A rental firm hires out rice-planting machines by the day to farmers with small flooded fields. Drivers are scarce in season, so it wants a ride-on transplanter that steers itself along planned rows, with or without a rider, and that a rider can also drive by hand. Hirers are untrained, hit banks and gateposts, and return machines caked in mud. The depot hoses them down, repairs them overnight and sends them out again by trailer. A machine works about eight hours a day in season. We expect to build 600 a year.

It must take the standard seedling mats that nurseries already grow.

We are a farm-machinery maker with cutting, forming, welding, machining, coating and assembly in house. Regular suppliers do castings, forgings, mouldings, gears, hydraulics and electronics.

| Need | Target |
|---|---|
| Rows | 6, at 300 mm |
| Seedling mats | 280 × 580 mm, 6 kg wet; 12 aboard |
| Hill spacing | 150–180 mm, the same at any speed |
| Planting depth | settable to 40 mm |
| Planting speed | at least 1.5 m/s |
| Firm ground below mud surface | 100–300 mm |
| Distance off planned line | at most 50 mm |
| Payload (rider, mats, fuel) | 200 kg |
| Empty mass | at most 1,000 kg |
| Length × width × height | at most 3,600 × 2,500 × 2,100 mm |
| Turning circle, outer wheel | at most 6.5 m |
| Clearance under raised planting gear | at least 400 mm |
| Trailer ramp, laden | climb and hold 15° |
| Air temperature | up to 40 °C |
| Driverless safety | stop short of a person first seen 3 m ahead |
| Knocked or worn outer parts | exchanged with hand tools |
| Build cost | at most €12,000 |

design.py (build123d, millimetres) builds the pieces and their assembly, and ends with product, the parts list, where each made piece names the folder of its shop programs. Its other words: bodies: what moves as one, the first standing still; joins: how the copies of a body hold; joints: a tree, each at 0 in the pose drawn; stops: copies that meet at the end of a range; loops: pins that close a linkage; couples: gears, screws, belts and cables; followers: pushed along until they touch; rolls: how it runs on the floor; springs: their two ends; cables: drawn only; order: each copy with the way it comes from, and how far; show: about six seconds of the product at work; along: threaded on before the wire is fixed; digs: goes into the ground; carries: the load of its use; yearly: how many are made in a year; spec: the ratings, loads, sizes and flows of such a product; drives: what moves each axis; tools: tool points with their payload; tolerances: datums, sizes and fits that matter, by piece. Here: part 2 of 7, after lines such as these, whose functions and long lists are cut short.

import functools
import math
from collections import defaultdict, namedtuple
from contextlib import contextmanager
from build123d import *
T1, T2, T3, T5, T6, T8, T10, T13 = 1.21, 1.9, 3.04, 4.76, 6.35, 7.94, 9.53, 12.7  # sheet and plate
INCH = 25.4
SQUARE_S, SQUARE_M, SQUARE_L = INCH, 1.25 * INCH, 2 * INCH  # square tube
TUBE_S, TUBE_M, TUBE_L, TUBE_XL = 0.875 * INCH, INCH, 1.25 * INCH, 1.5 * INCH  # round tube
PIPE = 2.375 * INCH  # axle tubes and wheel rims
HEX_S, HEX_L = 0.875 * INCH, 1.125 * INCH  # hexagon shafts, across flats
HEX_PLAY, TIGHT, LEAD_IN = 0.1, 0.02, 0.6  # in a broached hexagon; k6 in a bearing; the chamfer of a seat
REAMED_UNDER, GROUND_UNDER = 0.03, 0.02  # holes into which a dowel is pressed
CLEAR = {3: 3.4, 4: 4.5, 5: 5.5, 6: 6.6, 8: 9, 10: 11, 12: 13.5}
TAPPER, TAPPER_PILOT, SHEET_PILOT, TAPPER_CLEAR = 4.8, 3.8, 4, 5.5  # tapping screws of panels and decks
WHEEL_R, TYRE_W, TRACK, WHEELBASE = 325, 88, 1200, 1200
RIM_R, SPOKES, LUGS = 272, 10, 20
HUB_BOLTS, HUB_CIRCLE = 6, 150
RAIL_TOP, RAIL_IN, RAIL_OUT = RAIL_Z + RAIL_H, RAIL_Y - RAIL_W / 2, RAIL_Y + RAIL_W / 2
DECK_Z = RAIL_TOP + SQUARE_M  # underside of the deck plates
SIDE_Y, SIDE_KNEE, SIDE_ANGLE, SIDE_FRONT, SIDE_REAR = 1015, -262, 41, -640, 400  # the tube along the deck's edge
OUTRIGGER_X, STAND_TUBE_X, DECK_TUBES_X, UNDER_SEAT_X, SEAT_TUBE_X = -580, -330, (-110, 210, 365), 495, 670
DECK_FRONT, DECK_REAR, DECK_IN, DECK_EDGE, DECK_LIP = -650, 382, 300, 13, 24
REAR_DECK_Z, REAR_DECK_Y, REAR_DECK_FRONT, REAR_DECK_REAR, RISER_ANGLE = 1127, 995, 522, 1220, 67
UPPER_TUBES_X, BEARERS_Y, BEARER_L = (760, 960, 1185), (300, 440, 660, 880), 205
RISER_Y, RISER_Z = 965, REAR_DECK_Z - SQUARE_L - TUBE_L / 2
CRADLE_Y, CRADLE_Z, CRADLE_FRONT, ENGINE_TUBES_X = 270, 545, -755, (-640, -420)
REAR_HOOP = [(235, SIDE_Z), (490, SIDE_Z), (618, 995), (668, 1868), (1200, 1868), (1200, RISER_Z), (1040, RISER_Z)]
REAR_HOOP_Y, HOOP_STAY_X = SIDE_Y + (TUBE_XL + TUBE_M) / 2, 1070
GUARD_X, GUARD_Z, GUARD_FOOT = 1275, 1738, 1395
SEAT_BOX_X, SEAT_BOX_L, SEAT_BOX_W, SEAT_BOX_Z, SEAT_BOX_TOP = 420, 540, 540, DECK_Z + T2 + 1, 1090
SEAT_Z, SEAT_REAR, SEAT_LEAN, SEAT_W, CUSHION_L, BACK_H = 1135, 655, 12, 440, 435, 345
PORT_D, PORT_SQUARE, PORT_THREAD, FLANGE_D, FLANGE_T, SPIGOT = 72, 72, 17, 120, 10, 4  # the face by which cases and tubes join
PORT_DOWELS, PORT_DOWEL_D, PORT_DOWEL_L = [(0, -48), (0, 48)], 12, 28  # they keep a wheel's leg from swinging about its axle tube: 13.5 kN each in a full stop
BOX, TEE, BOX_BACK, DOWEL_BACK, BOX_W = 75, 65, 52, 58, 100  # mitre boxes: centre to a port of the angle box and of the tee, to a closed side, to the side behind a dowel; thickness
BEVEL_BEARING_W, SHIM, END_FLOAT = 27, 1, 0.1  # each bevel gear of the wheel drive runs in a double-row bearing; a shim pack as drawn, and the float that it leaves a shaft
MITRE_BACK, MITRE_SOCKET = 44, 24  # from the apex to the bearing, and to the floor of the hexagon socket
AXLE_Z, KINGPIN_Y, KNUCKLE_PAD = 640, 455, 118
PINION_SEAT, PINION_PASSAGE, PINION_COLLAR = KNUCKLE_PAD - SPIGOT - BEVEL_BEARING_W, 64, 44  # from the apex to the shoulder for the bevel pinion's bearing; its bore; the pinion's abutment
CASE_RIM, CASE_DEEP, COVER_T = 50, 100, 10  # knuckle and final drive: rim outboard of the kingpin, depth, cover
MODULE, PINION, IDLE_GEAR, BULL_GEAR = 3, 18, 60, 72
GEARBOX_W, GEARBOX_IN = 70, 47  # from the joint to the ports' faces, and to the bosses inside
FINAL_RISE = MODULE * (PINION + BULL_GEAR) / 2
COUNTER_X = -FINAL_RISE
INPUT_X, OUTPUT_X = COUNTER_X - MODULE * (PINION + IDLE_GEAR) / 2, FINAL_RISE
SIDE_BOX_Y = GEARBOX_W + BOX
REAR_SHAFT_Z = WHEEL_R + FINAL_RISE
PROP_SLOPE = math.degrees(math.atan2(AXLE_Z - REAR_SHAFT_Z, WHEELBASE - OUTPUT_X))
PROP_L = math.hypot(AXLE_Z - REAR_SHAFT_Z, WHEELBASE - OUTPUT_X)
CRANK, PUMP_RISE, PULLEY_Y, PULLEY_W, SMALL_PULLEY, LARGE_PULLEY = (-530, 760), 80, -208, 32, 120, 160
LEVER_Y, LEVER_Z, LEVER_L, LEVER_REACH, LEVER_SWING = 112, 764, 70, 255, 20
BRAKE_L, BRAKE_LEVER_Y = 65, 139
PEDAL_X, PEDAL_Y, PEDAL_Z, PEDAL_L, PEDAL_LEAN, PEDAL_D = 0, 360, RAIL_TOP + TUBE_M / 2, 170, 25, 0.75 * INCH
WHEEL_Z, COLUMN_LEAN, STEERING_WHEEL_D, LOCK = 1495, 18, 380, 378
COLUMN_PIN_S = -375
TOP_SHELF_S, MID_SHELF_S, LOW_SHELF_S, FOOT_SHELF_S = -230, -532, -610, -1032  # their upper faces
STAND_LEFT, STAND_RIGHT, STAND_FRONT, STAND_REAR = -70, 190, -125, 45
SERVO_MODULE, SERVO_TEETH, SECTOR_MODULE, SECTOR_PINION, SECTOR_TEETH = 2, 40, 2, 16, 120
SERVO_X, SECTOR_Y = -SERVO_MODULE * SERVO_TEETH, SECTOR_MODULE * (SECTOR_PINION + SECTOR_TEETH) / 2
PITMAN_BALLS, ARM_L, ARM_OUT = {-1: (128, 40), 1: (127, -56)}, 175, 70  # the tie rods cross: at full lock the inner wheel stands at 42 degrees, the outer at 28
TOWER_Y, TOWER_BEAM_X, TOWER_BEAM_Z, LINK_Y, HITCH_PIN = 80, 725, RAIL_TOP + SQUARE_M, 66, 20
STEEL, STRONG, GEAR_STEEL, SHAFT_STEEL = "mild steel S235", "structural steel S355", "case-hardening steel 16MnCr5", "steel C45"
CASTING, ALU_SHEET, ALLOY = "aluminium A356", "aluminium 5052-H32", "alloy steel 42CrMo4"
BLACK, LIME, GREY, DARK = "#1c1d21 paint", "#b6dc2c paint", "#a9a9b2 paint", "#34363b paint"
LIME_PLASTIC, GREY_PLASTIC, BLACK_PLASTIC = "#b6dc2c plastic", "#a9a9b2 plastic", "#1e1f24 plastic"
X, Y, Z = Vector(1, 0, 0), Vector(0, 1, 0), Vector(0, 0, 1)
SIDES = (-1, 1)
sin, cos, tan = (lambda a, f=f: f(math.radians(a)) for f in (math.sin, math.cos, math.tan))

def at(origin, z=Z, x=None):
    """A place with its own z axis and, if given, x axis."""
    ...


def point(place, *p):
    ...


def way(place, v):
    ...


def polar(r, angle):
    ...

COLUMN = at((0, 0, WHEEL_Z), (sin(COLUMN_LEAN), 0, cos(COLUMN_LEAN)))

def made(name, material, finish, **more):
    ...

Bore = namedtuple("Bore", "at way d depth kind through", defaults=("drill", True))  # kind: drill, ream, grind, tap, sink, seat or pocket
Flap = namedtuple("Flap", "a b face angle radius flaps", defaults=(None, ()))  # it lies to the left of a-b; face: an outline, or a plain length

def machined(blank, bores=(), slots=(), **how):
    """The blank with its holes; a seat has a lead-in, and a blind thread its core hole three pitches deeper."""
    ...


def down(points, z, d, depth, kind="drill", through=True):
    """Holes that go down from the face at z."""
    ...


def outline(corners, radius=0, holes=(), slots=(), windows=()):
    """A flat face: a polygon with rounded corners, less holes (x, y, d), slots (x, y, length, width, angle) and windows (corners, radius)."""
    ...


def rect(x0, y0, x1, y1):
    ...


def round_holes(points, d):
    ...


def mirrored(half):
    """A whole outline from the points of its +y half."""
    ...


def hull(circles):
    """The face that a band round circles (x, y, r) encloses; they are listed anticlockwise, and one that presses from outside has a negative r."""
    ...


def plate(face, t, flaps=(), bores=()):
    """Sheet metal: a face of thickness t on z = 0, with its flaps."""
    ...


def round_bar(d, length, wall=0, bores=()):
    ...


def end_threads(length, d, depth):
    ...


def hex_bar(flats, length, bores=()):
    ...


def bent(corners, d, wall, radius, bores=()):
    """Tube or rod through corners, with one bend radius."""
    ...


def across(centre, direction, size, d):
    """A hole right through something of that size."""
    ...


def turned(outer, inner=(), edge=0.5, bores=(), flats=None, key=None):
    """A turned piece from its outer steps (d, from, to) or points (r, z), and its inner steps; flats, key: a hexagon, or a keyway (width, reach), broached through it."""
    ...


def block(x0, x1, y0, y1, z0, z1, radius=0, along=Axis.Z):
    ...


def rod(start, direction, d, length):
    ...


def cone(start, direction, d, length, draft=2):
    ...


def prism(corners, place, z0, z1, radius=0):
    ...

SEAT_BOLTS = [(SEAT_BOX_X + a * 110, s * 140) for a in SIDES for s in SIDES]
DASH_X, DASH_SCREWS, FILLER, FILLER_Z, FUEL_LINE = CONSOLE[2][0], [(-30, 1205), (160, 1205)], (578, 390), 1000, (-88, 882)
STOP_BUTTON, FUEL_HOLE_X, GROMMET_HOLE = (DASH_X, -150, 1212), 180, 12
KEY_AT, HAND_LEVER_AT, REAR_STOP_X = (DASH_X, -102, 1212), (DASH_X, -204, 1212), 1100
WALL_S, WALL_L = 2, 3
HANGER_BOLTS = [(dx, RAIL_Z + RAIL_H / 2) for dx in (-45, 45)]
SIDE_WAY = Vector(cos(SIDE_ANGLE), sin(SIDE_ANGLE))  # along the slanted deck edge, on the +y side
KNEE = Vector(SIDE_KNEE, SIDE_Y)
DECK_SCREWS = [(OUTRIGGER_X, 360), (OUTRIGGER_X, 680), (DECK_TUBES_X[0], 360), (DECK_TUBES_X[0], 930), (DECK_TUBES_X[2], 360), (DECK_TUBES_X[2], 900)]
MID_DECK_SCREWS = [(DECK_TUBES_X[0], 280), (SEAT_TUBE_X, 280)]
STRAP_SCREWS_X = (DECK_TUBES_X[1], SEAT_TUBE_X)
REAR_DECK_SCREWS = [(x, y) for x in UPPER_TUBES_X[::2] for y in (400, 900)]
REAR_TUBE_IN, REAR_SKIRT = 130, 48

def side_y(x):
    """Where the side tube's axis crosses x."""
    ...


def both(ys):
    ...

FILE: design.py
@made("Rear hoop", STRONG, BLACK)
def make_rear_hoop():
    return bent([(x, 0, z) for x, z in REAR_HOOP], TUBE_M, WALL_L, 55)


@made("Hoop stay", STRONG, BLACK)
def make_hoop_stay():  # with a saddle for the riser tube and one for the rear hoop
    return plate(outline(rect(RISER_Y + 6, -22, REAR_HOOP_Y - 6, 10), 0, [(RISER_Y, 0, TUBE_L + 0.1), (REAR_HOOP_Y, 0, TUBE_M + 0.1)]), T10)


HOOP_BAR_Z, NOTCH_D, NOTCH_BACK = 1360, 25.5, 7
HOOP_LEAN = Vector(REAR_HOOP[3][0] - REAR_HOOP[2][0], 0, REAR_HOOP[3][1] - REAR_HOOP[2][1]).normalized()
HOOP_BAR_X = REAR_HOOP[2][0] + (HOOP_BAR_Z - REAR_HOOP[2][1]) * HOOP_LEAN.X / HOOP_LEAN.Z + NOTCH_BACK


@made("Hoop bar", STRONG, BLACK)
def make_hoop_bar():  # its ends are notched to the rear hoop's legs
    length = REAR_HOOP[-2][0] - NOTCH_BACK - HOOP_BAR_X
    legs = [(-Z * NOTCH_BACK, Vector(HOOP_LEAN.Z, 0, HOOP_LEAN.X)), (Z * (length + NOTCH_BACK), X)]
    return round_bar(TUBE_S, length, WALL_S, [Bore(spot + leg * 15, -leg, NOTCH_D, 30) for spot, leg in legs])


WORK_LAMP_OUT, WORK_LAMP_Z, WORK_LAMP_UP, WORK_LAMP_D, WORK_LAMP_BACK = 60, 935, 60, 84, 35  # from the front hoop's leg; top of its lug; lens above the lug


@made("Lamp lug", STEEL, BLACK)
def make_lamp_lug():
    return plate(outline(rect(8, -12, WORK_LAMP_OUT + 14, 12), 0, [(0, 0, TUBE_L + 0.1), (WORK_LAMP_OUT, 0, CLEAR[8])]), T5)


GUARD_LEG_X = REAR_HOOP[-2][0] + (TUBE_M + TUBE_S) / 2


@made("Rear rail", STRONG, BLACK)
def make_rear_rail():
    half = [(GUARD_X, REAR_HOOP_Y, GUARD_Z), (GUARD_LEG_X, REAR_HOOP_Y, GUARD_Z - 150), (GUARD_LEG_X, REAR_HOOP_Y, GUARD_FOOT)]
    return bent([(x, -y, z) for x, y, z in half[::-1]] + half, TUBE_S, WALL_S, 45)


MARKER, TIP_PIN = [(CRADLE_FRONT, 0, 625), (-935, 0, 625), (-935, 0, 1500)], 15


@made("Marker rod", STEEL, BLACK)
def make_marker_rod():
    return bent(MARKER, INCH / 2, 0, 60, [across(Vector(MARKER[-1]) - Z * TIP_PIN, Y, INCH / 2, 3)])


@made("Marker tip", "acetal (POM)", LIME_PLASTIC)
def make_marker_tip():
    return turned([(10, 0), (15, 35), (15, 45), (4, 140)], [(13, 0, 2 * TIP_PIN), (0, 2 * TIP_PIN, 140)], edge=0, bores=[across((0, 0, TIP_PIN), Y, 26, 3)])


def side_deck(s):
    """The tread plate, with drain slots and a turned-down edge."""
    knee = KNEE + Y * DECK_EDGE - X * (DECK_EDGE * tan(SIDE_ANGLE / 2))
    nose = knee - SIDE_WAY * ((knee.X - DECK_FRONT) / cos(SIDE_ANGLE))
    edge = [Vector(DECK_FRONT, DECK_IN), nose, knee, Vector(DECK_REAR, knee.Y)]
    slots = [(x, s * y, 110, 12, 0) for x in (-440, -220, 0, 130, 285) for y in range(420, 961, 60) if y < side_y(x - 55) - 40]
    pedal = [(PEDAL_X + dx, y) for dx, y in ((10, DECK_IN), (10, PEDAL_Y + 14), (-66, PEDAL_Y + 14), (-66, DECK_IN)) if s > 0]
    face = outline([(p.X, s * p.Y) for p in edge] + [(DECK_REAR, s * DECK_IN)] + pedal, 0, round_holes([(x, s * y) for x, y in DECK_SCREWS], TAPPER_CLEAR), slots)
    flaps = []
    for a, b in zip(edge, edge[1:]):
        relief = (b - a).normalized() * 1.5
        flaps.append(Flap(*[(p.X, s * p.Y) for p in (a + relief, b - relief)][::s], DECK_LIP, -90))
    return plate(face, T2, flaps)


@made("Left deck", STRONG, LIME)
def make_left_deck():
    return side_deck(-1)


@made("Right deck", STRONG, LIME)
def make_right_deck():
    return side_deck(1)


BRIDGE_X, BRIDGE_L, BRIDGE_Y, BRIDGE_FOOT = SEAT_BOX_X, 270, 205, 40
BRIDGE_BOLTS = [(BRIDGE_X + a * 110, s * (BRIDGE_Y + 30)) for a in SIDES for s in SIDES]


@made("Middle deck", STRONG, LIME)
def make_middle_deck():
    holes = round_holes([(x, s * y) for x, y in MID_DECK_SCREWS for s in SIDES] + [(x, 0) for x in STRAP_SCREWS_X], TAPPER_CLEAR) + round_holes(BRIDGE_BOLTS, CLEAR[8]) + [(FUEL_HOLE_X, FUEL_LINE[0], GROMMET_HOLE)]
    return plate(outline(rect(DECK_TUBES_X[0] - 14, 1 - DECK_IN, TOWER_BEAM_X - 28, DECK_IN - 1), 4, holes, [(40, y, 130, 12, 0) for y in range(-210, 211, 60)]), T2)


RISER_BEND, NOSING_Y, NOSING_W, NOSING_SCREWS = 24, 795, 140, [(40, -45), (40, 45)]


@made("Deck nosing", ALU_SHEET, GREY)
def make_deck_nosing():  # a wear plate over the rear deck's edge, where the rider steps up
    half = NOSING_W / 2
    apron = outline([(0, 0), (NOSING_W, 0), (NOSING_W, 18), (NOSING_W - 8, 26), (8, 26), (0, 18)])
    top = outline(mirrored([(0, half), (52, half), (60, half - 8)]), 0, round_holes(NOSING_SCREWS, TAPPER_CLEAR))
    return plate(top, T3, [Flap((0, -half), (0, half), apron, -RISER_ANGLE, RISER_BEND + 3.5)])


def nosing_screws():
    return [(REAR_DECK_FRONT + x, s * NOSING_Y + y) for s in SIDES for x, y in NOSING_SCREWS]


@made("Rear deck", ALU_SHEET, GREY)
def make_rear_deck():
    bend, edge, notch, skirt_x = RISER_BEND, REAR_DECK_Y, SEAT_BOX_W / 2 + 4, REAR_DECK_FRONT + 26
    half = [(SEAT_BOX_X + SEAT_BOX_L / 2 + 6, notch), (REAR_DECK_FRONT, notch), (REAR_DECK_FRONT, edge), (REAR_DECK_REAR, edge), (REAR_DECK_REAR, REAR_TUBE_IN - 20), (UPPER_TUBES_X[1] + 30, REAR_TUBE_IN - 20)]
    top = outline(mirrored(half), 0, round_holes([(x, s * y) for x, y in REAR_DECK_SCREWS for s in SIDES], TAPPER_CLEAR) + round_holes(nosing_screws(), SHEET_PILOT) + [(*FILLER, 40)])
    slope = (REAR_DECK_Z - DECK_Z - T2 - 1 - bend * (1 - cos(RISER_ANGLE))) / sin(RISER_ANGLE)
    flaps = []
    for s in SIDES:
        width = edge - notch
        cheek = Flap((width, slope - 12), (width, 6), 32, -90) if s > 0 else Flap((0, 6), (0, slope - 12), 32, -90)
        skirt = outline(rect(0, 0, REAR_DECK_REAR - skirt_x, REAR_SKIRT), 0, [(REAR_STOP_X - skirt_x, REAR_SKIRT / 2, 22.5)] * (s > 0))
        flaps += [Flap(*[(REAR_DECK_FRONT, s * notch), (REAR_DECK_FRONT, s * edge)][::s], slope, -RISER_ANGLE, bend, [cheek]), Flap(*[(skirt_x, s * edge), (REAR_DECK_REAR, s * edge)][::s], skirt, -90)]
    return plate(top, T3, flaps)


def hat(length, half, height, foot, t, holes=(), foot_holes=()):
    """A strap over something: its top on z = 0, the undersides of its feet at -height."""
    flaps = []
    for s in SIDES:
        toe = Flap((0, height - 3 * t), (length, height - 3 * t), outline(rect(0, 0, length, foot), 0, [(length / 2 + x, y - half - 2 * t, d) for x, y, d in foot_holes]), 90)
        flaps.append(Flap(*[(-length / 2, s * (half - t)), (length / 2, s * (half - t))][::s], height - 3 * t, -90, None, [toe]))
    return outline(rect(-length / 2, t - half, length / 2, half - t), 0, holes), t, flaps


BRIDGE_H = SEAT_BOX_TOP - 3 - T5 - DECK_Z - T2


@made("Seat bridge", STEEL, BLACK)
def make_seat_bridge():
    holes = round_holes([(x - BRIDGE_X, y) for x, y in SEAT_BOLTS], CLEAR[8])
    return plate(*hat(BRIDGE_L, BRIDGE_Y, BRIDGE_H, BRIDGE_FOOT, T5, holes, [(x - BRIDGE_X, y, CLEAR[8]) for x, y in BRIDGE_BOLTS if y > 0]))


@made("Seat spacer", STEEL, BLACK)
def make_seat_spacer():
    length = SEAT_Z - SEAT_BOX_TOP
    return round_bar(TUBE_M, length, 0, end_threads(length, 8, 18)[:1])


TANK_X, TANK_L, TANK_W, TANK_H, TANK_WALL = sum(STRAP_SCREWS_X) / 2, 400, 390, 215, 4
TANK_Z, TANK_DRAFT, STRAP_PLAY = DECK_Z + T2 + TANK_H / 2, 1.5, 0.2


def tank_body(inset):
    with BuildPart() as tank:
        with BuildSketch():
            RectangleRounded(TANK_L - 2 * inset, TANK_W - 2 * inset, 45 - inset)
        extrude(amount=TANK_H / 2 - inset, taper=TANK_DRAFT, both=True)
        fillet(tank.edges().group_by(Axis.Z)[0] + tank.edges().group_by(Axis.Z)[-1], 20 - inset)
    return tank.part


def hollow(body, wall, bores=()):
    """A closed rotational moulding."""
    with BuildPart() as shell:
        add(body(0))
        add(body(wall), mode=Mode.SUBTRACT)
    return machined(shell.part, bores, body=body, wall=wall)


@made("Fuel tank", "HDPE", BLACK_PLASTIC)
def make_fuel_tank():  # 22 litres up to its filler
    return hollow(tank_body, TANK_WALL, [Bore((FILLER[0] - TANK_X, TANK_W / 2, FILLER_Z - TANK_Z), -Y, 34, 8), Bore((-TANK_L / 2, FUEL_LINE[0], FUEL_LINE[1] - TANK_Z), X, 13, 8)])


@made("Tank strap", STEEL, BLACK)
def make_tank_strap():  # two legs are screwed down, and two tabs shut the tank in between them
    top, _, legs = hat(40, TANK_L / 2 + STRAP_PLAY, TANK_H, 36, T2, foot_holes=[(0, STRAP_SCREWS_X[1] - TANK_X, TAPPER_CLEAR)])
    end = TANK_W / 2 + STRAP_PLAY - T2
    with BuildSketch() as cross:
        add([top, outline(rect(-end, -15, end, 15))])
    return plate(cross.sketch.face(), T2, legs + [Flap((a * end, a * 15), (a * end, -a * 15), TANK_H / 2 + 10, -90) for a in SIDES])


@made("Cage pad", STEEL, BLACK)
def make_cage_pad():
    return plate(outline(rect(-20, -20, 20, 20), 4, [(0, 0, 10)]), T10)


LUG_REACH = RAIL_IN - LEVER_Y - LEVER_L


@made("Lug", STEEL, BLACK)
def make_lug():  # carries the speed actuator, the radiator, the oil tank or the oil cooler
    return plate(outline([(-11, -12), (11, -12), (18, LUG_REACH), (-18, LUG_REACH)], 3), T10, bores=down([(0, 0)], T10, 6, T10, "tap"))


# ================================================================ cases, gears and shafts of the drive line
# All cases are closed with anaerobic flange sealant and hold semi-fluid gear grease (NLGI 00), which their sealed bearings keep in.
DRAFT, LUG_H = 2, 18


def port_points(x=0, y=0, turn=0):
    return [(x + px, y + py) for px, py in (polar(PORT_SQUARE / math.sqrt(2), turn + 45 + 90 * k) for k in range(4))]


def port_threads(place):
    """Four M8 in the face z = 0 of a place whose z points out of the metal."""
    return [Bore(point(place, x, y, 0), way(place, -Z), 8, PORT_THREAD, "tap", False) for x, y in port_points()]


def port_dowels(place):
    return [Bore(point(place, x, y, 0), way(place, -Z), PORT_DOWEL_D, PORT_DOWEL_L - FLANGE_T + 1, "ream", False) for x, y in PORT_DOWELS]


def pan(rim, depth, wall=0, lugs=(), lug=(22, LUG_H), outside=(), inside=(), pads=()):
    """A cast half case with its rim on z = 0. outside: bosses (x, y, d, top); inside: bosses (x, y, d, foot)."""
    with BuildPart() as case:
        extrude(rim, amount=depth, dir=Z, taper=DRAFT)
        fillet(case.edges().group_by(Axis.Z)[-1], 0.9 * wall or 2)
        add([cone((x, y, 0), Z, *lug) for x, y in lugs] + list(pads))
        for x, y, d, top in outside:
            add(cone((x, y, depth - 6), Z, d, top - depth + 6))
        if wall:
            with BuildPart(mode=Mode.SUBTRACT) as room:
                add(drawn_in(rim, wall, depth - wall))
                fillet(room.edges().group_by(Axis.Z)[-1], 0.4 * wall)
                for x, y, d, foot in inside:
                    add(cone((x, y, foot), Z, d, depth - foot, -DRAFT), mode=Mode.SUBTRACT)
    part = case.part
    part.how = {"rim": rim, "depth": depth, "wall": wall}
    return part


def drawn_in(rim, inset, height):
    with BuildPart() as body:
        with BuildSketch():
            add(rim)
            offset(amount=-inset)
        extrude(amount=height, taper=DRAFT)
    return body.part


def disc(r):
    with BuildSketch() as flat:
        Circle(r)
    return flat.sketch.face()


def up(points, z, d, depth, kind="drill", through=True):
    return [Bore((x, y, z), Z, d, depth, kind, through) for x, y in points]


def lugs_round(circles, angles, reach=8):
    return [(x + px, y + py) for (x, y, r), turns in zip(circles, angles) for px, py in (polar(r + reach, a) for a in turns)]


GEARBOX = [(INPUT_X, 0, 67), (COUNTER_X, 0, 105), (0, 0, 121), (OUTPUT_X, 0, 67)]
GEARBOX_LUGS = lugs_round(GEARBOX, [(145, 215), (103, 257), (91, 269), (0, 66, -66)])
GEARBOX_DOWELS = lugs_round(GEARBOX, [(180,), (), (), (33,)])
DOWEL_D, DOWEL_L, PLUGS, PLUG_WALL = 8, 20, [(0, -92), (0, 92)], 12


def gearbox_half(s):
    """The half on side s; its z points outward, its y is up on the left and down on the right."""
    flip = lambda points: [(x, -s * y) for x, y in points]
    rim = hull([GEARBOX[0], GEARBOX[1], GEARBOX[2], GEARBOX[3], GEARBOX[2], GEARBOX[1]])
    tapped, turn = (INPUT_X, 0) if s < 0 else (COUNTER_X, 0), -PROP_SLOPE if s < 0 else 0
    pads = sorted({*tapped, OUTPUT_X, COUNTER_X})
    plugs = PLUGS if s > 0 else []
    blank = pan(rim, GEARBOX_W - 3, 7, flip(GEARBOX_LUGS + GEARBOX_DOWELS), outside=[(x, 0, 76 if x == COUNTER_X and s < 0 else 118, GEARBOX_W) for x in pads] + [(x, y, 26, GEARBOX_W) for x, y in plugs],
                inside=[(x, 0, 70 if x == COUNTER_X and s < 0 else 134 if x in (INPUT_X, OUTPUT_X) else 120, GEARBOX_IN) for x in pads] + [(x, y, 24, GEARBOX_W - PLUG_WALL) for x, y in plugs])
    wall = GEARBOX_W - GEARBOX_IN
    bores = down(flip(GEARBOX_LUGS), LUG_H, *((CLEAR[8], LUG_H) if s > 0 else (8, LUG_H, "tap"))) + up(flip(GEARBOX_DOWELS), 0, DOWEL_D, LUG_H, "ream")
    bores += up([(COUNTER_X, 0)], GEARBOX_IN, 52, 15, "seat", False) + up([(COUNTER_X, 0)], GEARBOX_IN + 15, 40, *((8, "pocket") if s > 0 else (1, "pocket", False)))
    bores += down([(x, 0) for x in tapped if x != COUNTER_X], GEARBOX_W, PORT_D, wall, "seat")
    bores += down([(OUTPUT_X, 0)], GEARBOX_W, PORT_D, SPIGOT, "seat", False) + down([(OUTPUT_X, 0)], GEARBOX_W - SPIGOT, 56, wall - SPIGOT, "pocket")
    bores += down(port_points(OUTPUT_X, 0, turn), GEARBOX_W, CLEAR[8], wall) + up(port_points(OUTPUT_X, 0, turn), GEARBOX_IN, 15, 9, "pocket", False)
    bores += down([p for x in tapped for p in port_points(x)], GEARBOX_W, 8, wall, "tap") + down(plugs, GEARBOX_W, 12, PLUG_WALL, "tap")
    return machined(blank, bores, faces=[-Z, Z])


@made("Left gearbox half", CASTING, DARK)
def make_left_gearbox_half():
    return gearbox_half(-1)


@made("Right gearbox half", CASTING, DARK)
def make_right_gearbox_half():
    return gearbox_half(1)


SEAT_SHOULDER, GEAR_PASSAGE = 4, 69  # each bearing stops on a shoulder, through which its gear passes


def box_reach(tee):
    return TEE if tee else BOX


def box_ports(tee):
    """The ports of a mitre box: its ends lie along y and its side along +x; z is the pull."""
    return [at(v * box_reach(tee), v, Z) for v in ([Y, X, -Y] if tee else [Y, X])]


def box_room(tee):
    reach, d = MITRE_BACK - SEAT_SHOULDER, PORT_D + 6
    back = reach if tee else d / 2
    return rod((0, -back, 0), Y, d, back + reach) + rod((0, 0, 0), X, d - 2, reach)


def box_casting(tee):
    reach = box_reach(tee) + 4
    back, flank = BOX_BACK + 2, DOWEL_BACK + 2
    plan = rect(-back, -reach, reach, reach) if tee else [(-flank, -back), (reach, -back), (reach, back), (flank, back), (flank, reach), (-flank, reach)]
    with BuildPart() as box:
        extrude(outline(plan, 10 if tee else 8), amount=BOX_W / 2, dir=Z, taper=DRAFT)
        fillet(box.edges().group_by(Axis.Z)[-1], 3)
        mirror(about=Plane.XY)
    return box.part


def mitre_box(tee):
    reach = box_reach(tee)
    with BuildPart() as box:
        add(box_casting(tee))
        add(block(-100, reach, -reach, reach, -100, 100), mode=Mode.INTERSECT)
        add(box_room(tee), mode=Mode.SUBTRACT)
    bores = [] if tee else port_dowels(box_ports(tee)[0])
    for port in box_ports(tee):
        bores += [Bore(port.position, way(port, -Z), PORT_D, reach - MITRE_BACK, "seat", False), Bore(way(port, Z) * MITRE_BACK, way(port, -Z), GEAR_PASSAGE, SEAT_SHOULDER, "pocket"), *port_threads(port)]
    return machined(box.part, bores, faces=[way(port, Z) for port in box_ports(tee)])


@made("Angle box", CASTING, DARK)
def make_angle_box():
    return mitre_box(False)


@made("Tee box", CASTING, DARK)
def make_tee_box():
    return mitre_box(True)


KNUCKLE_R = 95
KNUCKLE_LUGS = lugs_round([(0, 0, KNUCKLE_R)], [(60, 120, 180, 240, 300)])
KNUCKLE_DOWELS = lugs_round([(0, 0, KNUCKLE_R)], [(90, 270)])
FINAL = [(0, 0, 122), (FINAL_RISE, 0, 64)]
FINAL_LUGS, FINAL_DOWELS = lugs_round(FINAL, [(75, 145, 215, 285), (50, -50)]), lugs_round(FINAL, [(180,), (0,)])
INNER_BEARING, OUTER_BEARING, HUB_NOSE, SEAL_AT = -29, 78, 95, 99  # outboard of the kingpin's plane
PINION_BEARING = -40


def wheel_bearing_bores(lugs, dowels):
    seat = CASE_RIM - INNER_BEARING - 17
    return up([(0, 0)], seat, 72, 17 + END_FLOAT, "seat", False) + up([(0, 0)], seat + 17 + END_FLOAT, 56, 13, "pocket", False) + up(lugs, 0, 8, LUG_H, "tap") + up(dowels, 0, DOWEL_D, LUG_H, "ream")


def cover_bores(lugs, dowels):
    deep = HUB_NOSE - CASE_RIM
    return up([(0, 0)], 0, 72, deep, "seat", False) + down([(0, 0)], deep + 13, 62, 13, "seat") + up(lugs, 0, CLEAR[8], COVER_T) + up(dowels, 0, DOWEL_D, COVER_T, "ream")


def crown_casting(**bosses):
    """The case of a crown wheel, with a pad for its pinion."""
    with BuildPart() as pad:
        extrude(outline(rect(50, -54, KNUCKLE_PAD + 5, 54)), amount=CASE_DEEP, dir=Z, taper=DRAFT)
    return pan(disc(KNUCKLE_R), CASE_DEEP - 2, 10, KNUCKLE_LUGS + KNUCKLE_DOWELS, (25, LUG_H), pads=[pad.part], **bosses)


def crown_case(casting, bores, faces):
    with BuildPart() as case:
        add(casting)
        split(bisect_by=Plane.YZ.offset(KNUCKLE_PAD), keep=Keep.BOTTOM)
    port = at((KNUCKLE_PAD, 0, CASE_RIM), X, Y)
    seat = [Bore(port.position, -X, PORT_D, KNUCKLE_PAD - PINION_SEAT, "seat", False), Bore((PINION_SEAT, 0, CASE_RIM), -X, PINION_PASSAGE, 11, "pocket")]
    return machined(case.part, bores + seat + port_threads(port), faces=faces)


INNER_SEAT, REAR_CASE_DEEP, REAR_COVER_DEEP = CASE_RIM - INNER_BEARING - 17, 106, 26
CLUTCH_TURN = 45  # a side clutch's own screws lie between those of the axle tube's flange


def knuckle_casting():
    return crown_casting(inside=[(0, 0, 88, INNER_SEAT)])


def rear_casting():
    return crown_casting(inside=[(0, 0, 88, INNER_SEAT), (0, 0, 120, REAR_CASE_DEEP - REAR_COVER_DEEP)], outside=[(0, 0, 118, REAR_CASE_DEEP)])


@made("Knuckle", CASTING, DARK)
def make_knuckle():
    return crown_case(knuckle_casting(), wheel_bearing_bores(KNUCKLE_LUGS, KNUCKLE_DOWELS), [-Z, X])


def clutch_port(seat, face, turn, depth=17):
    """A bearing's seat inside, and the face for a side clutch outside."""
    return up([(0, 0)], seat, 72, depth, "seat", False) + up([(0, 0)], seat + depth, 56, face - seat - depth, "pocket") + down([(0, 0)], face, PORT_D, SPIGOT, "seat", False) + port_threads(Pos(0, 0, face) * Rot(0, 0, turn + CLUTCH_TURN))


@made("Rear case", CASTING, DARK)
def make_rear_case():
    return crown_case(rear_casting(), clutch_port(INNER_SEAT, REAR_CASE_DEEP, -PROP_SLOPE, 17 + END_FLOAT) + up(KNUCKLE_LUGS, 0, 8, LUG_H, "tap") + up(KNUCKLE_DOWELS, 0, DOWEL_D, LUG_H, "ream"), [-Z, Z, X])


@made("Rear cover", CASTING, DARK)
def make_rear_cover():
    blank = pan(disc(KNUCKLE_R), COVER_T + 2, 0, KNUCKLE_LUGS + KNUCKLE_DOWELS, (25, COVER_T), [(0, 0, 118, REAR_COVER_DEEP)])
    return machined(blank, clutch_port(0, REAR_COVER_DEEP, PROP_SLOPE) + up(KNUCKLE_LUGS, 0, CLEAR[8], COVER_T) + up(KNUCKLE_DOWELS, 0, DOWEL_D, COVER_T, "ream"), faces=[-Z, Z])


@made("Knuckle cover", CASTING, DARK)
def make_knuckle_cover():
    blank = pan(disc(KNUCKLE_R), COVER_T + 2, 0, KNUCKLE_LUGS + KNUCKLE_DOWELS, (25, COVER_T), [(0, 0, 94, HUB_NOSE + 13 - CASE_RIM)])
    return machined(blank, cover_bores(KNUCKLE_LUGS, KNUCKLE_DOWELS), faces=[-Z, Z])


@made("Final case", CASTING, DARK)
def make_final_case():
    seat = CASE_RIM - PINION_BEARING - 15
    blank = pan(hull(FINAL), CASE_DEEP - 2, 8, FINAL_LUGS + FINAL_DOWELS, outside=[(FINAL_RISE, 0, 118, CASE_DEEP)], inside=[(0, 0, 88, CASE_RIM - INNER_BEARING - 17), (FINAL_RISE, 0, 120, seat)])
    bores = up([(FINAL_RISE, 0)], seat, 52, 15, "seat", False) + up([(FINAL_RISE, 0)], seat + 15, 42, CASE_DEEP - seat - 15, "pocket") + down([(FINAL_RISE, 0)], CASE_DEEP, PORT_D, SPIGOT, "seat", False)
    port = Pos(FINAL_RISE, 0, CASE_DEEP)
    return machined(blank, wheel_bearing_bores(FINAL_LUGS, FINAL_DOWELS) + bores + port_threads(port) + port_dowels(port), faces=[-Z, Z])


@made("Final cover", CASTING, DARK)
def make_final_cover():
    blank = pan(hull(FINAL), COVER_T + 2, 0, FINAL_LUGS + FINAL_DOWELS, (22, COVER_T), [(0, 0, 94, HUB_NOSE + 13 - CASE_RIM), (FINAL_RISE, 0, 70, 25)])
    return machined(blank, cover_bores(FINAL_LUGS, FINAL_DOWELS) + up([(FINAL_RISE, 0)], 0, 52, 15, "seat", False) + up([(FINAL_RISE, 0)], 15, 40, 3, "pocket", False), faces=[-Z, Z])

def tooth_gap(module, teeth, backlash):
    """The gap after the tooth on +x: involute flanks at 20 degrees, 2.25 modules deep."""
    pitch = module * teeth / 2
    base, root, tip = pitch * cos(20), pitch - 1.25 * module, pitch + 1.1 * module
    involute = lambda r: (lambda a: math.degrees(math.tan(a) - a))(math.acos(min(base / r, 1)))
    half = lambda r: 90 / teeth + math.degrees(backlash / 2 / pitch) - involute(pitch) + involute(r)
    start = max(base, root)
    radii = (start, start + 0.4 * (tip - start), tip)
    with BuildSketch() as gap:
        with BuildLine():
            for s in SIDES:
                ThreePointArc(*[polar(r, 180 / teeth + s * half(r)) for r in radii])
                if start > root:
                    Line(polar(root, 180 / teeth + s * half(start)), polar(start, 180 / teeth + s * half(start)))
            Line(*[polar(root, 180 / teeth + s * half(start)) for s in SIDES])
            Polyline(polar(tip, 180 / teeth - half(tip)), polar(tip + module, 180 / teeth), polar(tip, 180 / teeth + half(tip)))
        make_face()
    return gap.sketch.face()


def toothed(blank, module, teeth, z0, z1, gaps=None):
    """Spur teeth cut into a blank from z0 to z1."""
    backlash = round(0.08 * module, 2)
    cutter = Solid.extrude(Pos(0, 0, z0) * tooth_gap(module, teeth, backlash), (0, 0, z1 - z0))
    with BuildPart() as gear:
        add(blank)
        add([Rot(0, 0, 360 * k / teeth) * cutter for k in gaps or range(teeth)], mode=Mode.SUBTRACT)
    part = gear.part
    part.how = {**blank.how, "teeth": {"module": module, "teeth": teeth, "from": z0, "to": z1, "backlash": backlash}}
    return part


def spur(module, teeth, z0, z1, below=(), above=(), **bore):
    return toothed(turned([*below, (module * (teeth + 2), z0, z1), *above], **bore), module, teeth, z0, z1)


GEAR_W, GEAR_IN, HUB_D = 24, 20, 36  # face width; from the gearbox's joint to the gears
BRIGHT = "bright steel"


@made("Pinion", GEAR_STEEL, BRIGHT)
def make_pinion():
    return spur(MODULE, PINION, GEAR_IN - 2, GEARBOX_IN - 2, [(HUB_D, 0, GEAR_IN - 2)], [(HUB_D, GEARBOX_IN - 2, GEARBOX_IN)], flats=HEX_S)


@made("Gear", GEAR_STEEL, BRIGHT)
def make_gear():
    return spur(MODULE, IDLE_GEAR, GEAR_IN, GEAR_IN + GEAR_W, above=[(HUB_D, GEAR_IN + GEAR_W, GEARBOX_IN)], flats=HEX_S, bores=down([polar(52, 60 * k) for k in range(6)], GEAR_IN + GEAR_W, 25, GEAR_W))


RING_BOLTS = [polar(62, 60 * k) for k in range(6)]


@made("Ring gear", GEAR_STEEL, BRIGHT)
def make_ring_gear():
    return spur(MODULE, BULL_GEAR, GEAR_IN, GEAR_IN + GEAR_W, inner=[(90, GEAR_IN, GEAR_IN + GEAR_W)], bores=down(RING_BOLTS, GEAR_IN + GEAR_W, 8, GEAR_W, "tap"))


FINAL_GEAR_AT = 14


@made("Final gear", GEAR_STEEL, BRIGHT)
def make_final_gear():
    return spur(MODULE, BULL_GEAR, FINAL_GEAR_AT, FINAL_GEAR_AT + GEAR_W, flats=HEX_L, bores=down([polar(64, 45 * k) for k in range(8)], FINAL_GEAR_AT + GEAR_W, 25, GEAR_W))


@made("Final pinion", GEAR_STEEL, BRIGHT)
def make_final_pinion():
    z0, z1 = FINAL_GEAR_AT - 2, FINAL_GEAR_AT + GEAR_W + 2
    return spur(MODULE, PINION, z0, z1, [(HUB_D, PINION_BEARING + 15, z0)], [(HUB_D, z1, CASE_RIM)], inner=[(27, PINION_BEARING + 15, 10), (21.5, 10, CASE_RIM)], flats=HEX_S)


def small_spacer(length):
    return round_bar(1.375 * INCH, length, 4)


def large_spacer(length):
    return round_bar(1.75 * INCH, length, 5.5)


OUTPUT_ROOM = SIDE_BOX_Y - MITRE_BACK - BEVEL_BEARING_W


@made("Counter spacer", STEEL, BRIGHT)
def make_counter_spacer():
    return small_spacer(GEAR_IN - SHIM - END_FLOAT)


@made("Short output spacer", STEEL, BRIGHT)
def make_short_output_spacer():
    return small_spacer(OUTPUT_ROOM - GEARBOX_IN)


@made("Long output spacer", STEEL, BRIGHT)
def make_long_output_spacer():
    return small_spacer(OUTPUT_ROOM - SHIM - END_FLOAT)


WHEEL_SPACER = FINAL_GEAR_AT - INNER_BEARING - 17 - SHIM


@made("Wheel spacer", STEEL, BRIGHT)
def make_wheel_spacer():
    return large_spacer(WHEEL_SPACER)


@made("Final spacer", STEEL, BRIGHT)
def make_final_spacer():
    return large_spacer(OUTER_BEARING - FINAL_GEAR_AT - GEAR_W)


FLOAT_PLAY, DIFF_SOCKET, PINION_SOCKET, BRAKE_SOCKET = 0.5, 20, 72, 100  # hexagon shafts float between the floors of their sockets


@made("Countershaft", SHAFT_STEEL, BRIGHT)
def make_countershaft():
    return hex_bar(HEX_S, GEARBOX_IN + 16 + BRAKE_SOCKET - 2 * FLOAT_PLAY)


@made("Output shaft", ALLOY, BRIGHT)
def make_output_shaft():
    return hex_bar(HEX_S, 2 * (SIDE_BOX_Y - MITRE_SOCKET - FLOAT_PLAY))


@made("Half shaft", SHAFT_STEEL, BRIGHT)
def make_half_shaft():
    return hex_bar(HEX_S, KINGPIN_Y - MITRE_SOCKET - DIFF_SOCKET - 2 * FLOAT_PLAY)


@made("Leg shaft", SHAFT_STEEL, BRIGHT)
def make_leg_shaft():
    return hex_bar(HEX_S, AXLE_Z - WHEEL_R - MITRE_SOCKET - PINION_SOCKET - 2 * FLOAT_PLAY)


@made("Propeller shaft", ALLOY, BRIGHT)
def make_propeller_shaft():
    return hex_bar(HEX_S, math.floor(PROP_L) - MITRE_SOCKET - PINION_SOCKET - 2 * FLOAT_PLAY)


REAR_SHAFT_Y, SIDE_CLUTCH_L, SIDE_CLUTCH_SOCKET = KINGPIN_Y + CASE_RIM + 18 - FLOAT_PLAY, 55, 25
REAR_FACES = {-1: SIDE_BOX_Y + CASE_RIM + REAR_COVER_DEEP, 1: REAR_CASE_DEEP - CASE_RIM - SIDE_BOX_Y}  # of the rear box, outward on each side


@made("Crown shaft", SHAFT_STEEL, BRIGHT)
def make_crown_shaft():
    return hex_bar(HEX_L, sum(REAR_FACES.values()) + 2 * (SIDE_CLUTCH_SOCKET - FLOAT_PLAY))


def rear_shaft(s):
    return hex_bar(HEX_S, REAR_SHAFT_Y - REAR_FACES[s] - SIDE_CLUTCH_L + SIDE_CLUTCH_SOCKET - FLOAT_PLAY)


@made("Left rear shaft", SHAFT_STEEL, BRIGHT)
def make_left_rear_shaft():
    return rear_shaft(-1)


@made("Right rear shaft", SHAFT_STEEL, BRIGHT)
def make_right_rear_shaft():
    return rear_shaft(1)


SPIDER_AT, HUB_END = TRACK / 2 - KINGPIN_Y - T10 / 2, 150


@made("Wheel shaft", ALLOY, BRIGHT)
def make_wheel_shaft():
    length = HUB_END - INNER_BEARING - 2 * FLOAT_PLAY
    return hex_bar(HEX_L, length, end_threads(length, 10, 24))


def flange(bores=()):
    return turned([(PORT_D - 0.04, -SPIGOT, 0), (FLANGE_D, 0, FLANGE_T)], [(54, -SPIGOT, FLANGE_T)], bores=[*down(port_points(), FLANGE_T, CLEAR[8], FLANGE_T), *bores])


@made("Flange", STRONG, BLACK)
def make_flange():
    return flange()


@made("Dowelled flange", STRONG, BLACK)
def make_dowelled_flange():
    return flange(up(PORT_DOWELS, 0, PORT_DOWEL_D - REAMED_UNDER, FLANGE_T, "ream"))


@made("Pilot ring", STEEL, BRIGHT)
def make_pilot_ring():
    return turned([(PORT_D - 0.04, -SPIGOT, SPIGOT)], [(56, -SPIGOT, SPIGOT)])


@made("Distance ring", STEEL, BRIGHT)
def make_distance_ring():
    return turned([(PORT_D - 0.04, -SPIGOT, 0)], [(60, -SPIGOT, 0)])


CARRIER_L = 35


@made("Input carrier", STEEL, BLACK)
def make_input_carrier():  # it holds the second bearing of the gear that the cardan shaft drives
    seat = CARRIER_L - 17
    return turned([(PORT_D - 0.04, -SPIGOT, 0), (FLANGE_D, 0, FLANGE_T), (84, FLANGE_T, CARRIER_L)], [(62, -SPIGOT, seat), (72, seat, CARRIER_L)], edge=0.4, bores=up(port_points(), 0, CLEAR[8], FLANGE_T))


def axle_tube(face_to_face):
    return round_bar(PIPE, face_to_face - 2 * FLANGE_T, 4)


FINAL_FACE_Y = KINGPIN_Y + CASE_RIM - CASE_DEEP


@made("Front axle tube", STRONG, BLACK)
def make_front_axle_tube():
    return axle_tube(KINGPIN_Y - BOX - GEARBOX_W)


@made("Propeller tube", STRONG, BLACK)
def make_propeller_tube():
    return axle_tube(PROP_L - BOX - KNUCKLE_PAD)


@made("Left axle tube", STRONG, BLACK)
def make_left_axle_tube():
    return axle_tube(FINAL_FACE_Y - REAR_FACES[-1] - SIDE_CLUTCH_L)


@made("Right axle tube", STRONG, BLACK)
def make_right_axle_tube():
    return axle_tube(FINAL_FACE_Y - REAR_FACES[1] - SIDE_CLUTCH_L)


def hanger(z, foot=42, holes=(), windows=()):
    top = RAIL_TOP - 4 - z
    corners = [(-foot, -foot), (foot, -foot), (68, top - 70), (68, top), (-68, top), (-68, top - 70)]
    return plate(outline(corners, 14, [(0, 0, PIPE + 0.1), *holes] + round_holes([(dx, h - z) for dx, h in HANGER_BOLTS], CLEAR[12]), windows=windows), T13)


@made("Front hanger", STRONG, BLACK)
def make_front_hanger():
    return hanger(AXLE_Z)


@made("Rear hanger", STRONG, BLACK)
def make_rear_hanger():  # the flanges' screws and their driver pass through it
    return hanger(REAR_SHAFT_Z, 56, round_holes(port_points(), 15), [([(-15, 70), (15, 70), (32, 250), (-32, 250)], 12)])


SLEEVE_L, KINGPIN_D, KINGPIN_BEARING_W = 98, 40, 21
KINGPIN_SEATS = (6, SLEEVE_L - KINGPIN_BEARING_W)  # the bearings' upper faces, below the mitre box
KINGPIN_GAP = AXLE_Z - BOX - WHEEL_R - KNUCKLE_PAD


@made("Kingpin sleeve", STRONG, BLACK)
def make_kingpin_sleeve():
    """z points down from the mitre box's face."""
    upper, lower = KINGPIN_SEATS
    return turned([(PORT_D - 0.04, -SPIGOT, 0), (FLANGE_D, 0, FLANGE_T), (84, FLANGE_T, SLEEVE_L)], [(68, -SPIGOT, upper + KINGPIN_BEARING_W), (60, upper + KINGPIN_BEARING_W, lower), (68, lower, SLEEVE_L)], edge=0.4, bores=up(port_points(), 0, CLEAR[8], FLANGE_T))


CLIP_T, CLIP_SLOT = {20: 1.2, 35: 1.5, 40: 1.75}, {20: 1.3, 35: 1.6, 40: 1.85}
CLIP_GROOVE = {20: 19, 35: 33, 40: 37.5}  # DIN 471


@made("Kingpin", SHAFT_STEEL, BRIGHT)
def make_kingpin():
    """z points up from the knuckle's pad."""
    shoulder, top = KINGPIN_GAP - SLEEVE_L, KINGPIN_GAP - KINGPIN_SEATS[0]
    outer = [(PORT_D - 0.04, -SPIGOT, 0), (FLANGE_D, 0, FLANGE_T), (48, FLANGE_T, shoulder), (KINGPIN_D + TIGHT, shoulder, top), (CLIP_GROOVE[40], top, top + CLIP_SLOT[40]), (KINGPIN_D + TIGHT, top + CLIP_SLOT[40], top + 6)]
    return turned(outer, [(54, -SPIGOT, 0), (28, 0, top + 6)], edge=0.9, bores=down(port_points(), FLANGE_T, CLEAR[8], FLANGE_T))


@made("Steering arm", STRONG, BLACK)
def make_steering_arm():
    with BuildSketch() as arm:
        add(hull([(0, 0, FLANGE_D / 2), (-ARM_L, ARM_OUT, 18)]))
        Circle(25, mode=Mode.SUBTRACT)
        with Locations(*port_points()):
            Circle(CLEAR[8] / 2 + 0.3, mode=Mode.SUBTRACT)
    return plate(arm.sketch.face(), T13, bores=down([(-ARM_L, ARM_OUT)], T13, 12, T13, "tap"))


def washer(d, hole, t=T5):
    with BuildSketch() as flat:
        Circle(d / 2)
        Circle(hole / 2, mode=Mode.SUBTRACT)
    return plate(flat.sketch.face(), t)


@made("Hub washer", STEEL, "zinc steel")
def make_hub_washer():
    return washer(44, CLEAR[10])


@made("Servo washer", STEEL, "zinc steel")
def make_servo_washer():
    return washer(24, CLEAR[5], T3)


@made("End washer", STEEL, "zinc steel")
def make_end_washer():
    return washer(34, CLEAR[8])


# ---------------------------------------------------------------- wheels
HUB_PILOT, HUB_FLANGE = 100, 180
HUB_HOLES = [polar(HUB_CIRCLE / 2, 360 * k / HUB_BOLTS) for k in range(HUB_BOLTS)]


@made("Hub", STEEL, BLACK)
def make_hub():
    back = SPIDER_AT - 12
    return turned([(45, HUB_NOSE, 112), (70, 112, back), (HUB_FLANGE, back, SPIDER_AT), (HUB_PILOT, SPIDER_AT, 168)], [(27.9, HUB_NOSE, HUB_END), (84, HUB_END, 168)], edge=1, flats=HEX_L, bores=down(HUB_HOLES, SPIDER_AT, 10, 12, "tap"))


@made("Spider", STRONG, BLACK)
def make_spider():
    reach = math.sqrt((RIM_R - PIPE / 2) ** 2 - 6 ** 2)
    with BuildSketch() as star:
        Circle(HUB_FLANGE / 2 + 5)
        with PolarLocations(0, SPOKES, start_angle=180 / SPOKES):
            Polygon((80, -24), (125, -10), (reach, -6), (reach, 6), (125, 10), (80, 24), align=None)
        Circle(HUB_PILOT / 2 + 0.2, mode=Mode.SUBTRACT)
        with Locations(*HUB_HOLES):
            Circle(CLEAR[10] / 2, mode=Mode.SUBTRACT)
    return plate(star.sketch.face(), T10)


@made("Rim half", STEEL, BLACK)
def make_rim_half():  # the rim is rolled in two halves
    with BuildPart() as rim:
        with BuildSketch(Plane.XZ):
            with Locations((RIM_R, 0)):
                Circle(PIPE / 2)
                Circle(PIPE / 2 - WALL_L, mode=Mode.SUBTRACT)
        revolve(axis=Axis.Z, revolution_arc=180)
    return rim.part


def tyre_body():
    """A round crown with a centre rib, and staggered lugs on its shoulders."""
    bead, rib, half = RIM_R - 14, 9, TYRE_W / 2
    with BuildPart() as tyre:
        with BuildSketch(Plane.XZ):
            with BuildLine():
                Line((bead, -half + 8), (bead, half - 8))
                for s in SIDES:
                    ThreePointArc((bead, s * (half - 8)), (RIM_R + 8, s * half), (WHEEL_R - 19, s * (half - 9)))
                ThreePointArc((WHEEL_R - 19, 9 - half), (WHEEL_R, 0), (WHEEL_R - 19, half - 9))
            make_face()
        revolve(axis=Axis.Z)
        pitch = 360 / LUGS
        notch = [polar(WHEEL_R - 17, 0.12 * pitch), polar(WHEEL_R + 4, 0), polar(WHEEL_R + 4, 0.55 * pitch), polar(WHEEL_R - 17, 0.43 * pitch)]
        add([prism(notch, Rot(0, 0, pitch * (k + s / 4)), *sorted((s * rib, s * TYRE_W))) for k in range(LUGS) for s in SIDES], mode=Mode.SUBTRACT)
    return tyre.part


@made("Tyre", "rubber NR", "black rubber")
def make_tyre():
    with BuildPart() as tyre:
        add(tyre_body())
        Torus(RIM_R, PIPE / 2, mode=Mode.SUBTRACT)
    return tyre.part


# ---------------------------------------------------------------- belt and levers
BELT_TOP, BELT_H, BELT_BACK, BELT_PITCH, GROOVES_AT = 12.7, 10, 2, 2.8, (8.5, 23.5)  # section SPA, ISO 4183
PULLEY_BORE, KEYS = 25, {25: (8, 7, 4, 3.3), 14: (5, 5, 3, 2.3)}  # DIN 6885: width, height, depth in shaft and hub


def keyway(d):
    return KEYS[d][0], d / 2 + KEYS[d][3]


def pulley(pitch_d):
    rim, deep = pitch_d / 2 + BELT_PITCH, 14
    points = [(rim - 0.5, 0), (rim, 0.5)]
    for z in GROOVES_AT:
        foot = BELT_TOP / 2 - deep * tan(19)
        points += [(rim, z - BELT_TOP / 2), (rim - deep, z - foot), (rim - deep, z + foot), (rim, z + BELT_TOP / 2)]
    return turned(points + [(rim, PULLEY_W - 0.5), (rim - 0.5, PULLEY_W)], [(PULLEY_BORE, 0, PULLEY_W)], key=keyway(PULLEY_BORE))


@made("Engine pulley", "aluminium 6061-T6", "aluminium")
def make_engine_pulley():
    return pulley(SMALL_PULLEY)


@made("Pump pulley", "aluminium 6061-T6", "aluminium")
def make_pump_pulley():
    return pulley(LARGE_PULLEY)


LEVER_SQUARE = 14


@made("Lever", STEEL, "zinc steel")
def make_lever():
    with BuildSketch() as lever:
        add(hull([(0, 0, 19), (LEVER_L, 0, 11)]))
        Rectangle(LEVER_SQUARE + 0.2, LEVER_SQUARE + 0.2, mode=Mode.SUBTRACT)
    return plate(lever.sketch.face(), T10, bores=down([(LEVER_L, 0)], T10, 6, T10, "tap"))


PEDAL_UP, PEDAL_BEND = Vector(-sin(PEDAL_LEAN), 0, cos(PEDAL_LEAN)), 40
PEDAL_FACE = Vector(sin(70 - PEDAL_LEAN), 0, cos(70 - PEDAL_LEAN))
PEDAL_TIP = Y * PEDAL_Y + PEDAL_UP * PEDAL_L + PEDAL_FACE * 70
BRAKE_PINS = [(COUNTER_X, AXLE_Z + LEVER_L), (PEDAL_X, PEDAL_Z - LEVER_L)]  # (x, z) on the brake's lever and on the pedal's crank
CRANK_FACE = BRAKE_LEVER_Y + T10


@made("Pedal", STRONG, BLACK)
def make_pedal():
    start, elbow = Y * (CRANK_FACE - T13), Y * PEDAL_Y
    return bent([start, elbow, elbow + PEDAL_UP * PEDAL_L, PEDAL_TIP], PEDAL_D, 0, PEDAL_BEND, [across(start + Y * T13 / 2, X, PEDAL_D, 6)._replace(kind="ream"), Bore(PEDAL_TIP, -PEDAL_FACE, 10, 18, "tap", False)])


@made("Pedal sleeve", STRONG, BLACK)
def make_pedal_sleeve():
    return round_bar(TUBE_M, round(PEDAL_Y - PEDAL_BEND - CRANK_FACE - FLOAT_PLAY), WALL_L)


@made("Pedal crank", STEEL, "zinc steel")
def make_pedal_crank():
    half = [(-16, 8), (-6, 17), (10, 17), (LEVER_L + 11, 10)]
    return plate(outline(mirrored(half), 5), T13, bores=down([(0, 0)], T13, PEDAL_D, T13, "ream") + down([(LEVER_L, 0)], T13, 6, T13, "tap") + [across((0, 0, T13 / 2), Y, 34, 6)._replace(kind="ream")])


PEDAL_SWITCH_Z, PEDAL_SWITCH_L, PEDAL_SWITCH_SCREWS = PEDAL_Z - 52, 30, [(-10, 0), (10, 0)]
PEDAL_SWITCH_Y = CRANK_FACE - T13 - 5 - PEDAL_SWITCH_L  # its face stands 3 off the magnet on the crank


@made("Switch bracket", STEEL, BLACK)
def make_switch_bracket():  # it hangs under a deck tube
    tube, z = sum(DECK_TUBES_X[:2]) / 2, PEDAL_SWITCH_Z
    corners = [(tube - 13, RAIL_TOP), (tube + 13, RAIL_TOP), (tube + 13, z + 14), (tube - 20, z - 14), (PEDAL_X - 20, z - 14), (PEDAL_X - 20, z + 14), (tube - 30, z + 14)]
    return plate(outline(corners, 2, [(PEDAL_X + x, z, CLEAR[5]) for x, _ in PEDAL_SWITCH_SCREWS]), T5)


@made("Brake link", STEEL, "zinc steel")
def make_brake_link():
    ends = [(0, 0), (math.dist(*BRAKE_PINS), 0)]
    return plate(hull([(x, y, 10) for x, y in ends]), T10, bores=down(ends, T10, 8.1, T10))


# ================================================================ steering
def on_column(x, s):
    p = point(COLUMN, x, 0, s)
    return p.X, p.Z


DASH_Z, DASH_BACK = (1182, 1228), DASH_X - 3 - T8
SHELF_SEAT, SHELF_HOLE, FOOT_SHELF_FRONT = 10, 62, -62  # the sector shaft's bearings stand against opposed shoulders, in seats that are bored in line once the stand is welded
UPPER_BEARING_S, LOWER_BEARING_S = LOW_SHELF_S - T13 + SHELF_SEAT - 17, FOOT_SHELF_S - SHELF_SEAT  # their lower faces
SECTOR_SPACER, SECTOR_PLATES, PINION_NECK = 11, 3, 22
SECTOR_W = SECTOR_PLATES * T10
SECTOR_S, SERVO_GEAR_S, SERVO_GEAR_W, HUB_S = UPPER_BEARING_S + 17 + SECTOR_SPACER, TOP_SHELF_S + 8, 20, (-110, -62)
EAR_R, EAR_ANGLE = 10, 93
BOOSTER_PIN_S, COLUMN_FOOT_S, BOOSTER_BOLTS, SENSOR_BOLTS = MID_SHELF_S - 18, COLUMN_PIN_S - 20, 104, 44
PITMAN_S = LOWER_BEARING_S - WHEEL_SPACER  # its upper face
SERVO_BOLTS = [(SERVO_X + x, y) for x, y in (polar(35, 45 + 90 * k) for k in range(4))]


def stand_top():
    return [on_column(STAND_REAR + 5, LOW_SHELF_S - 20), on_column(STAND_REAR + 5, -400), (DASH_BACK, DASH_Z[0]), (DASH_BACK, DASH_Z[1]), on_column(STAND_REAR + 5, TOP_SHELF_S + 2), on_column(STAND_FRONT + 10, TOP_SHELF_S + 2)]


def stand_window():
    return [on_column(x, s) for x, s in rect(STAND_FRONT + 40, MID_SHELF_S + 35, STAND_REAR - 20, TOP_SHELF_S - 45)], 20


@made("Stand spine", STRONG, BLACK)
def make_stand_spine():
    tube, foot = STAND_TUBE_X + SQUARE_M / 2, ENGINE_TUBES_X[1] + SQUARE_L / 2
    lower = [(tube, 935), (tube, RAIL_TOP - 25), (-345, 650), (foot, CRADLE_Z + 48), (foot, CRADLE_Z - 8), on_column(-60, FOOT_SHELF_S - 15), on_column(52, FOOT_SHELF_S - 15), on_column(20, -900), on_column(-10, -700)]
    return plate(outline(stand_top() + lower, 3, windows=[stand_window()]), T8)


@made("Stand cheek", STEEL, BLACK)
def make_stand_cheek():
    return plate(outline(stand_top() + [on_column(STAND_FRONT + 10, LOW_SHELF_S - 20)], 3, windows=[stand_window()]), T8)


def shelf(holes=(), left=STAND_LEFT, front=STAND_FRONT):
    return outline(rect(front, left, STAND_REAR, STAND_RIGHT), 0, holes)


@made("Top shelf", STEEL, BLACK)
def make_top_shelf():
    return plate(shelf([(SERVO_X, 0, 50.4), (-40, 120, 70)]), T8, bores=down([(0, 0)], T8, 39, T8, "seat") + down(SERVO_BOLTS, T8, CLEAR[5], T8))


@made("Middle shelf", STEEL, BLACK)
def make_middle_shelf():
    return plate(shelf([(0, 0, 40), (0, SECTOR_Y, 24)], front=-70), T8, bores=down([(0, y) for y in both([BOOSTER_BOLTS / 2])], T8, 8, T8, "tap") + down([(x, SECTOR_Y) for x in both([SENSOR_BOLTS / 2])], T8, 4, T8, "tap"))


@made("Low shelf", STEEL, BLACK)
def make_low_shelf():
    return plate(shelf([(0, SECTOR_Y, SHELF_HOLE)], front=-70), T13, bores=up([(0, SECTOR_Y)], 0, 72, SHELF_SEAT, "seat", False) + up([(0, 0)], 0, 24, T13, "ream"))


@made("Foot shelf", STEEL, BLACK)
def make_foot_shelf():
    return plate(shelf([(0, SECTOR_Y, SHELF_HOLE)], SECTOR_Y - 50, FOOT_SHELF_FRONT), T13, bores=down([(0, SECTOR_Y)], T13, 72, SHELF_SEAT, "seat", False))


@made("Shelf gusset", STEEL, BLACK)
def make_shelf_gusset():  # it holds the foot shelf square to the spine
    return plate(outline([(STAND_RIGHT - y, s) for y, s in ((10, 0), (95, 0), (95, 8), (8, 70), (0, 70), (0, 10))]), T5)


@made("Dash bracket", STEEL, BLACK)
def make_dash_bracket():
    return plate(outline(rect(STAND_LEFT - T8 - 5, DASH_Z[0], STAND_RIGHT + T8 + 5, DASH_Z[1]), 4), T8, bores=down(DASH_SCREWS, T8, 5, T8, "tap"))


@made("Sector", ALLOY, BRIGHT)
def make_sector():
    """One plate of a stack, which is hobbed together. Two ears meet the stand's spine at full lock."""
    reach = (STAND_RIGHT - SECTOR_Y - EAR_R) / cos(EAR_ANGLE - LOCK * SECTOR_PINION / SECTOR_TEETH)
    tip, spread = SECTOR_MODULE * (SECTOR_TEETH + 2) / 2, 19
    edge = 360 * (spread + 0.2) / SECTOR_TEETH
    with BuildSketch() as blank:
        with BuildLine():
            ThreePointArc(polar(tip, -edge), (tip, 0), polar(tip, edge))
            Polyline(polar(tip, edge), polar(tip - 12, edge), (0, 30))
            ThreePointArc((0, 30), (-30, 0), (0, -30))
            Polyline((0, -30), polar(tip - 12, -edge), polar(tip, -edge))
        make_face()
        add([hull([(0, 0, 24), (*polar(reach, s * (180 - EAR_ANGLE)), EAR_R)]) for s in SIDES])
        RegularPolygon(HEX_L / 2 + 0.1, 6, major_radius=False, mode=Mode.SUBTRACT)
    return toothed(plate(blank.sketch.face(), T10), SECTOR_MODULE, SECTOR_TEETH, 0, T10, range(-spread - 1, spread + 1))


@made("Sector shaft", SHAFT_STEEL, BRIGHT)
def make_sector_shaft():
    length = math.floor(SECTOR_S + SECTOR_W - (PITMAN_S - T13) - 2 * FLOAT_PLAY)
    return hex_bar(HEX_L, length, end_threads(length, 10, 24))


@made("Sector sleeve", STEEL, BLACK)
def make_sector_sleeve():
    return large_spacer(UPPER_BEARING_S - LOWER_BEARING_S - 17)


@made("Sector spacer", STEEL, BRIGHT)
def make_sector_spacer():
    return large_spacer(SECTOR_SPACER)


@made("Steering pinion", GEAR_STEEL, BRIGHT)
def make_steering_pinion():
    z0, z1 = SECTOR_S - 1.5, SECTOR_S + SECTOR_W + 1.5
    return spur(SECTOR_MODULE, SECTOR_PINION, z0, z1, [(19.9, LOW_SHELF_S - 16, LOW_SHELF_S + 2), (26, LOW_SHELF_S + 2, z0)], [(PINION_NECK - 0.05, z1, MID_SHELF_S - 8)],
                bores=[across((0, 0, BOOSTER_PIN_S), polar(1, -180 / SECTOR_PINION), PINION_NECK, 8)._replace(kind="ream")])


@made("Column", SHAFT_STEEL, BRIGHT)
def make_column():
    length = HUB_S[1] - FLOAT_PLAY - COLUMN_FOOT_S
    return hex_bar(HEX_S, length, [end_threads(length, 8, 20)[1], across((0, 0, COLUMN_PIN_S - COLUMN_FOOT_S), Y, HEX_S, 6)._replace(kind="ream")])


@made("Column gear", SHAFT_STEEL, BRIGHT)
def make_column_gear():
    return spur(SERVO_MODULE, SERVO_TEETH, SERVO_GEAR_S, SERVO_GEAR_S + SERVO_GEAR_W, [(34.8, TOP_SHELF_S - 14, TOP_SHELF_S + 2), (45, TOP_SHELF_S + 2, SERVO_GEAR_S)], flats=HEX_S)


@made("Servo gear", SHAFT_STEEL, BRIGHT)
def make_servo_gear():
    return spur(SERVO_MODULE, SERVO_TEETH, 0, SERVO_GEAR_W, inner=[(14, 0, SERVO_GEAR_W)], key=keyway(14))
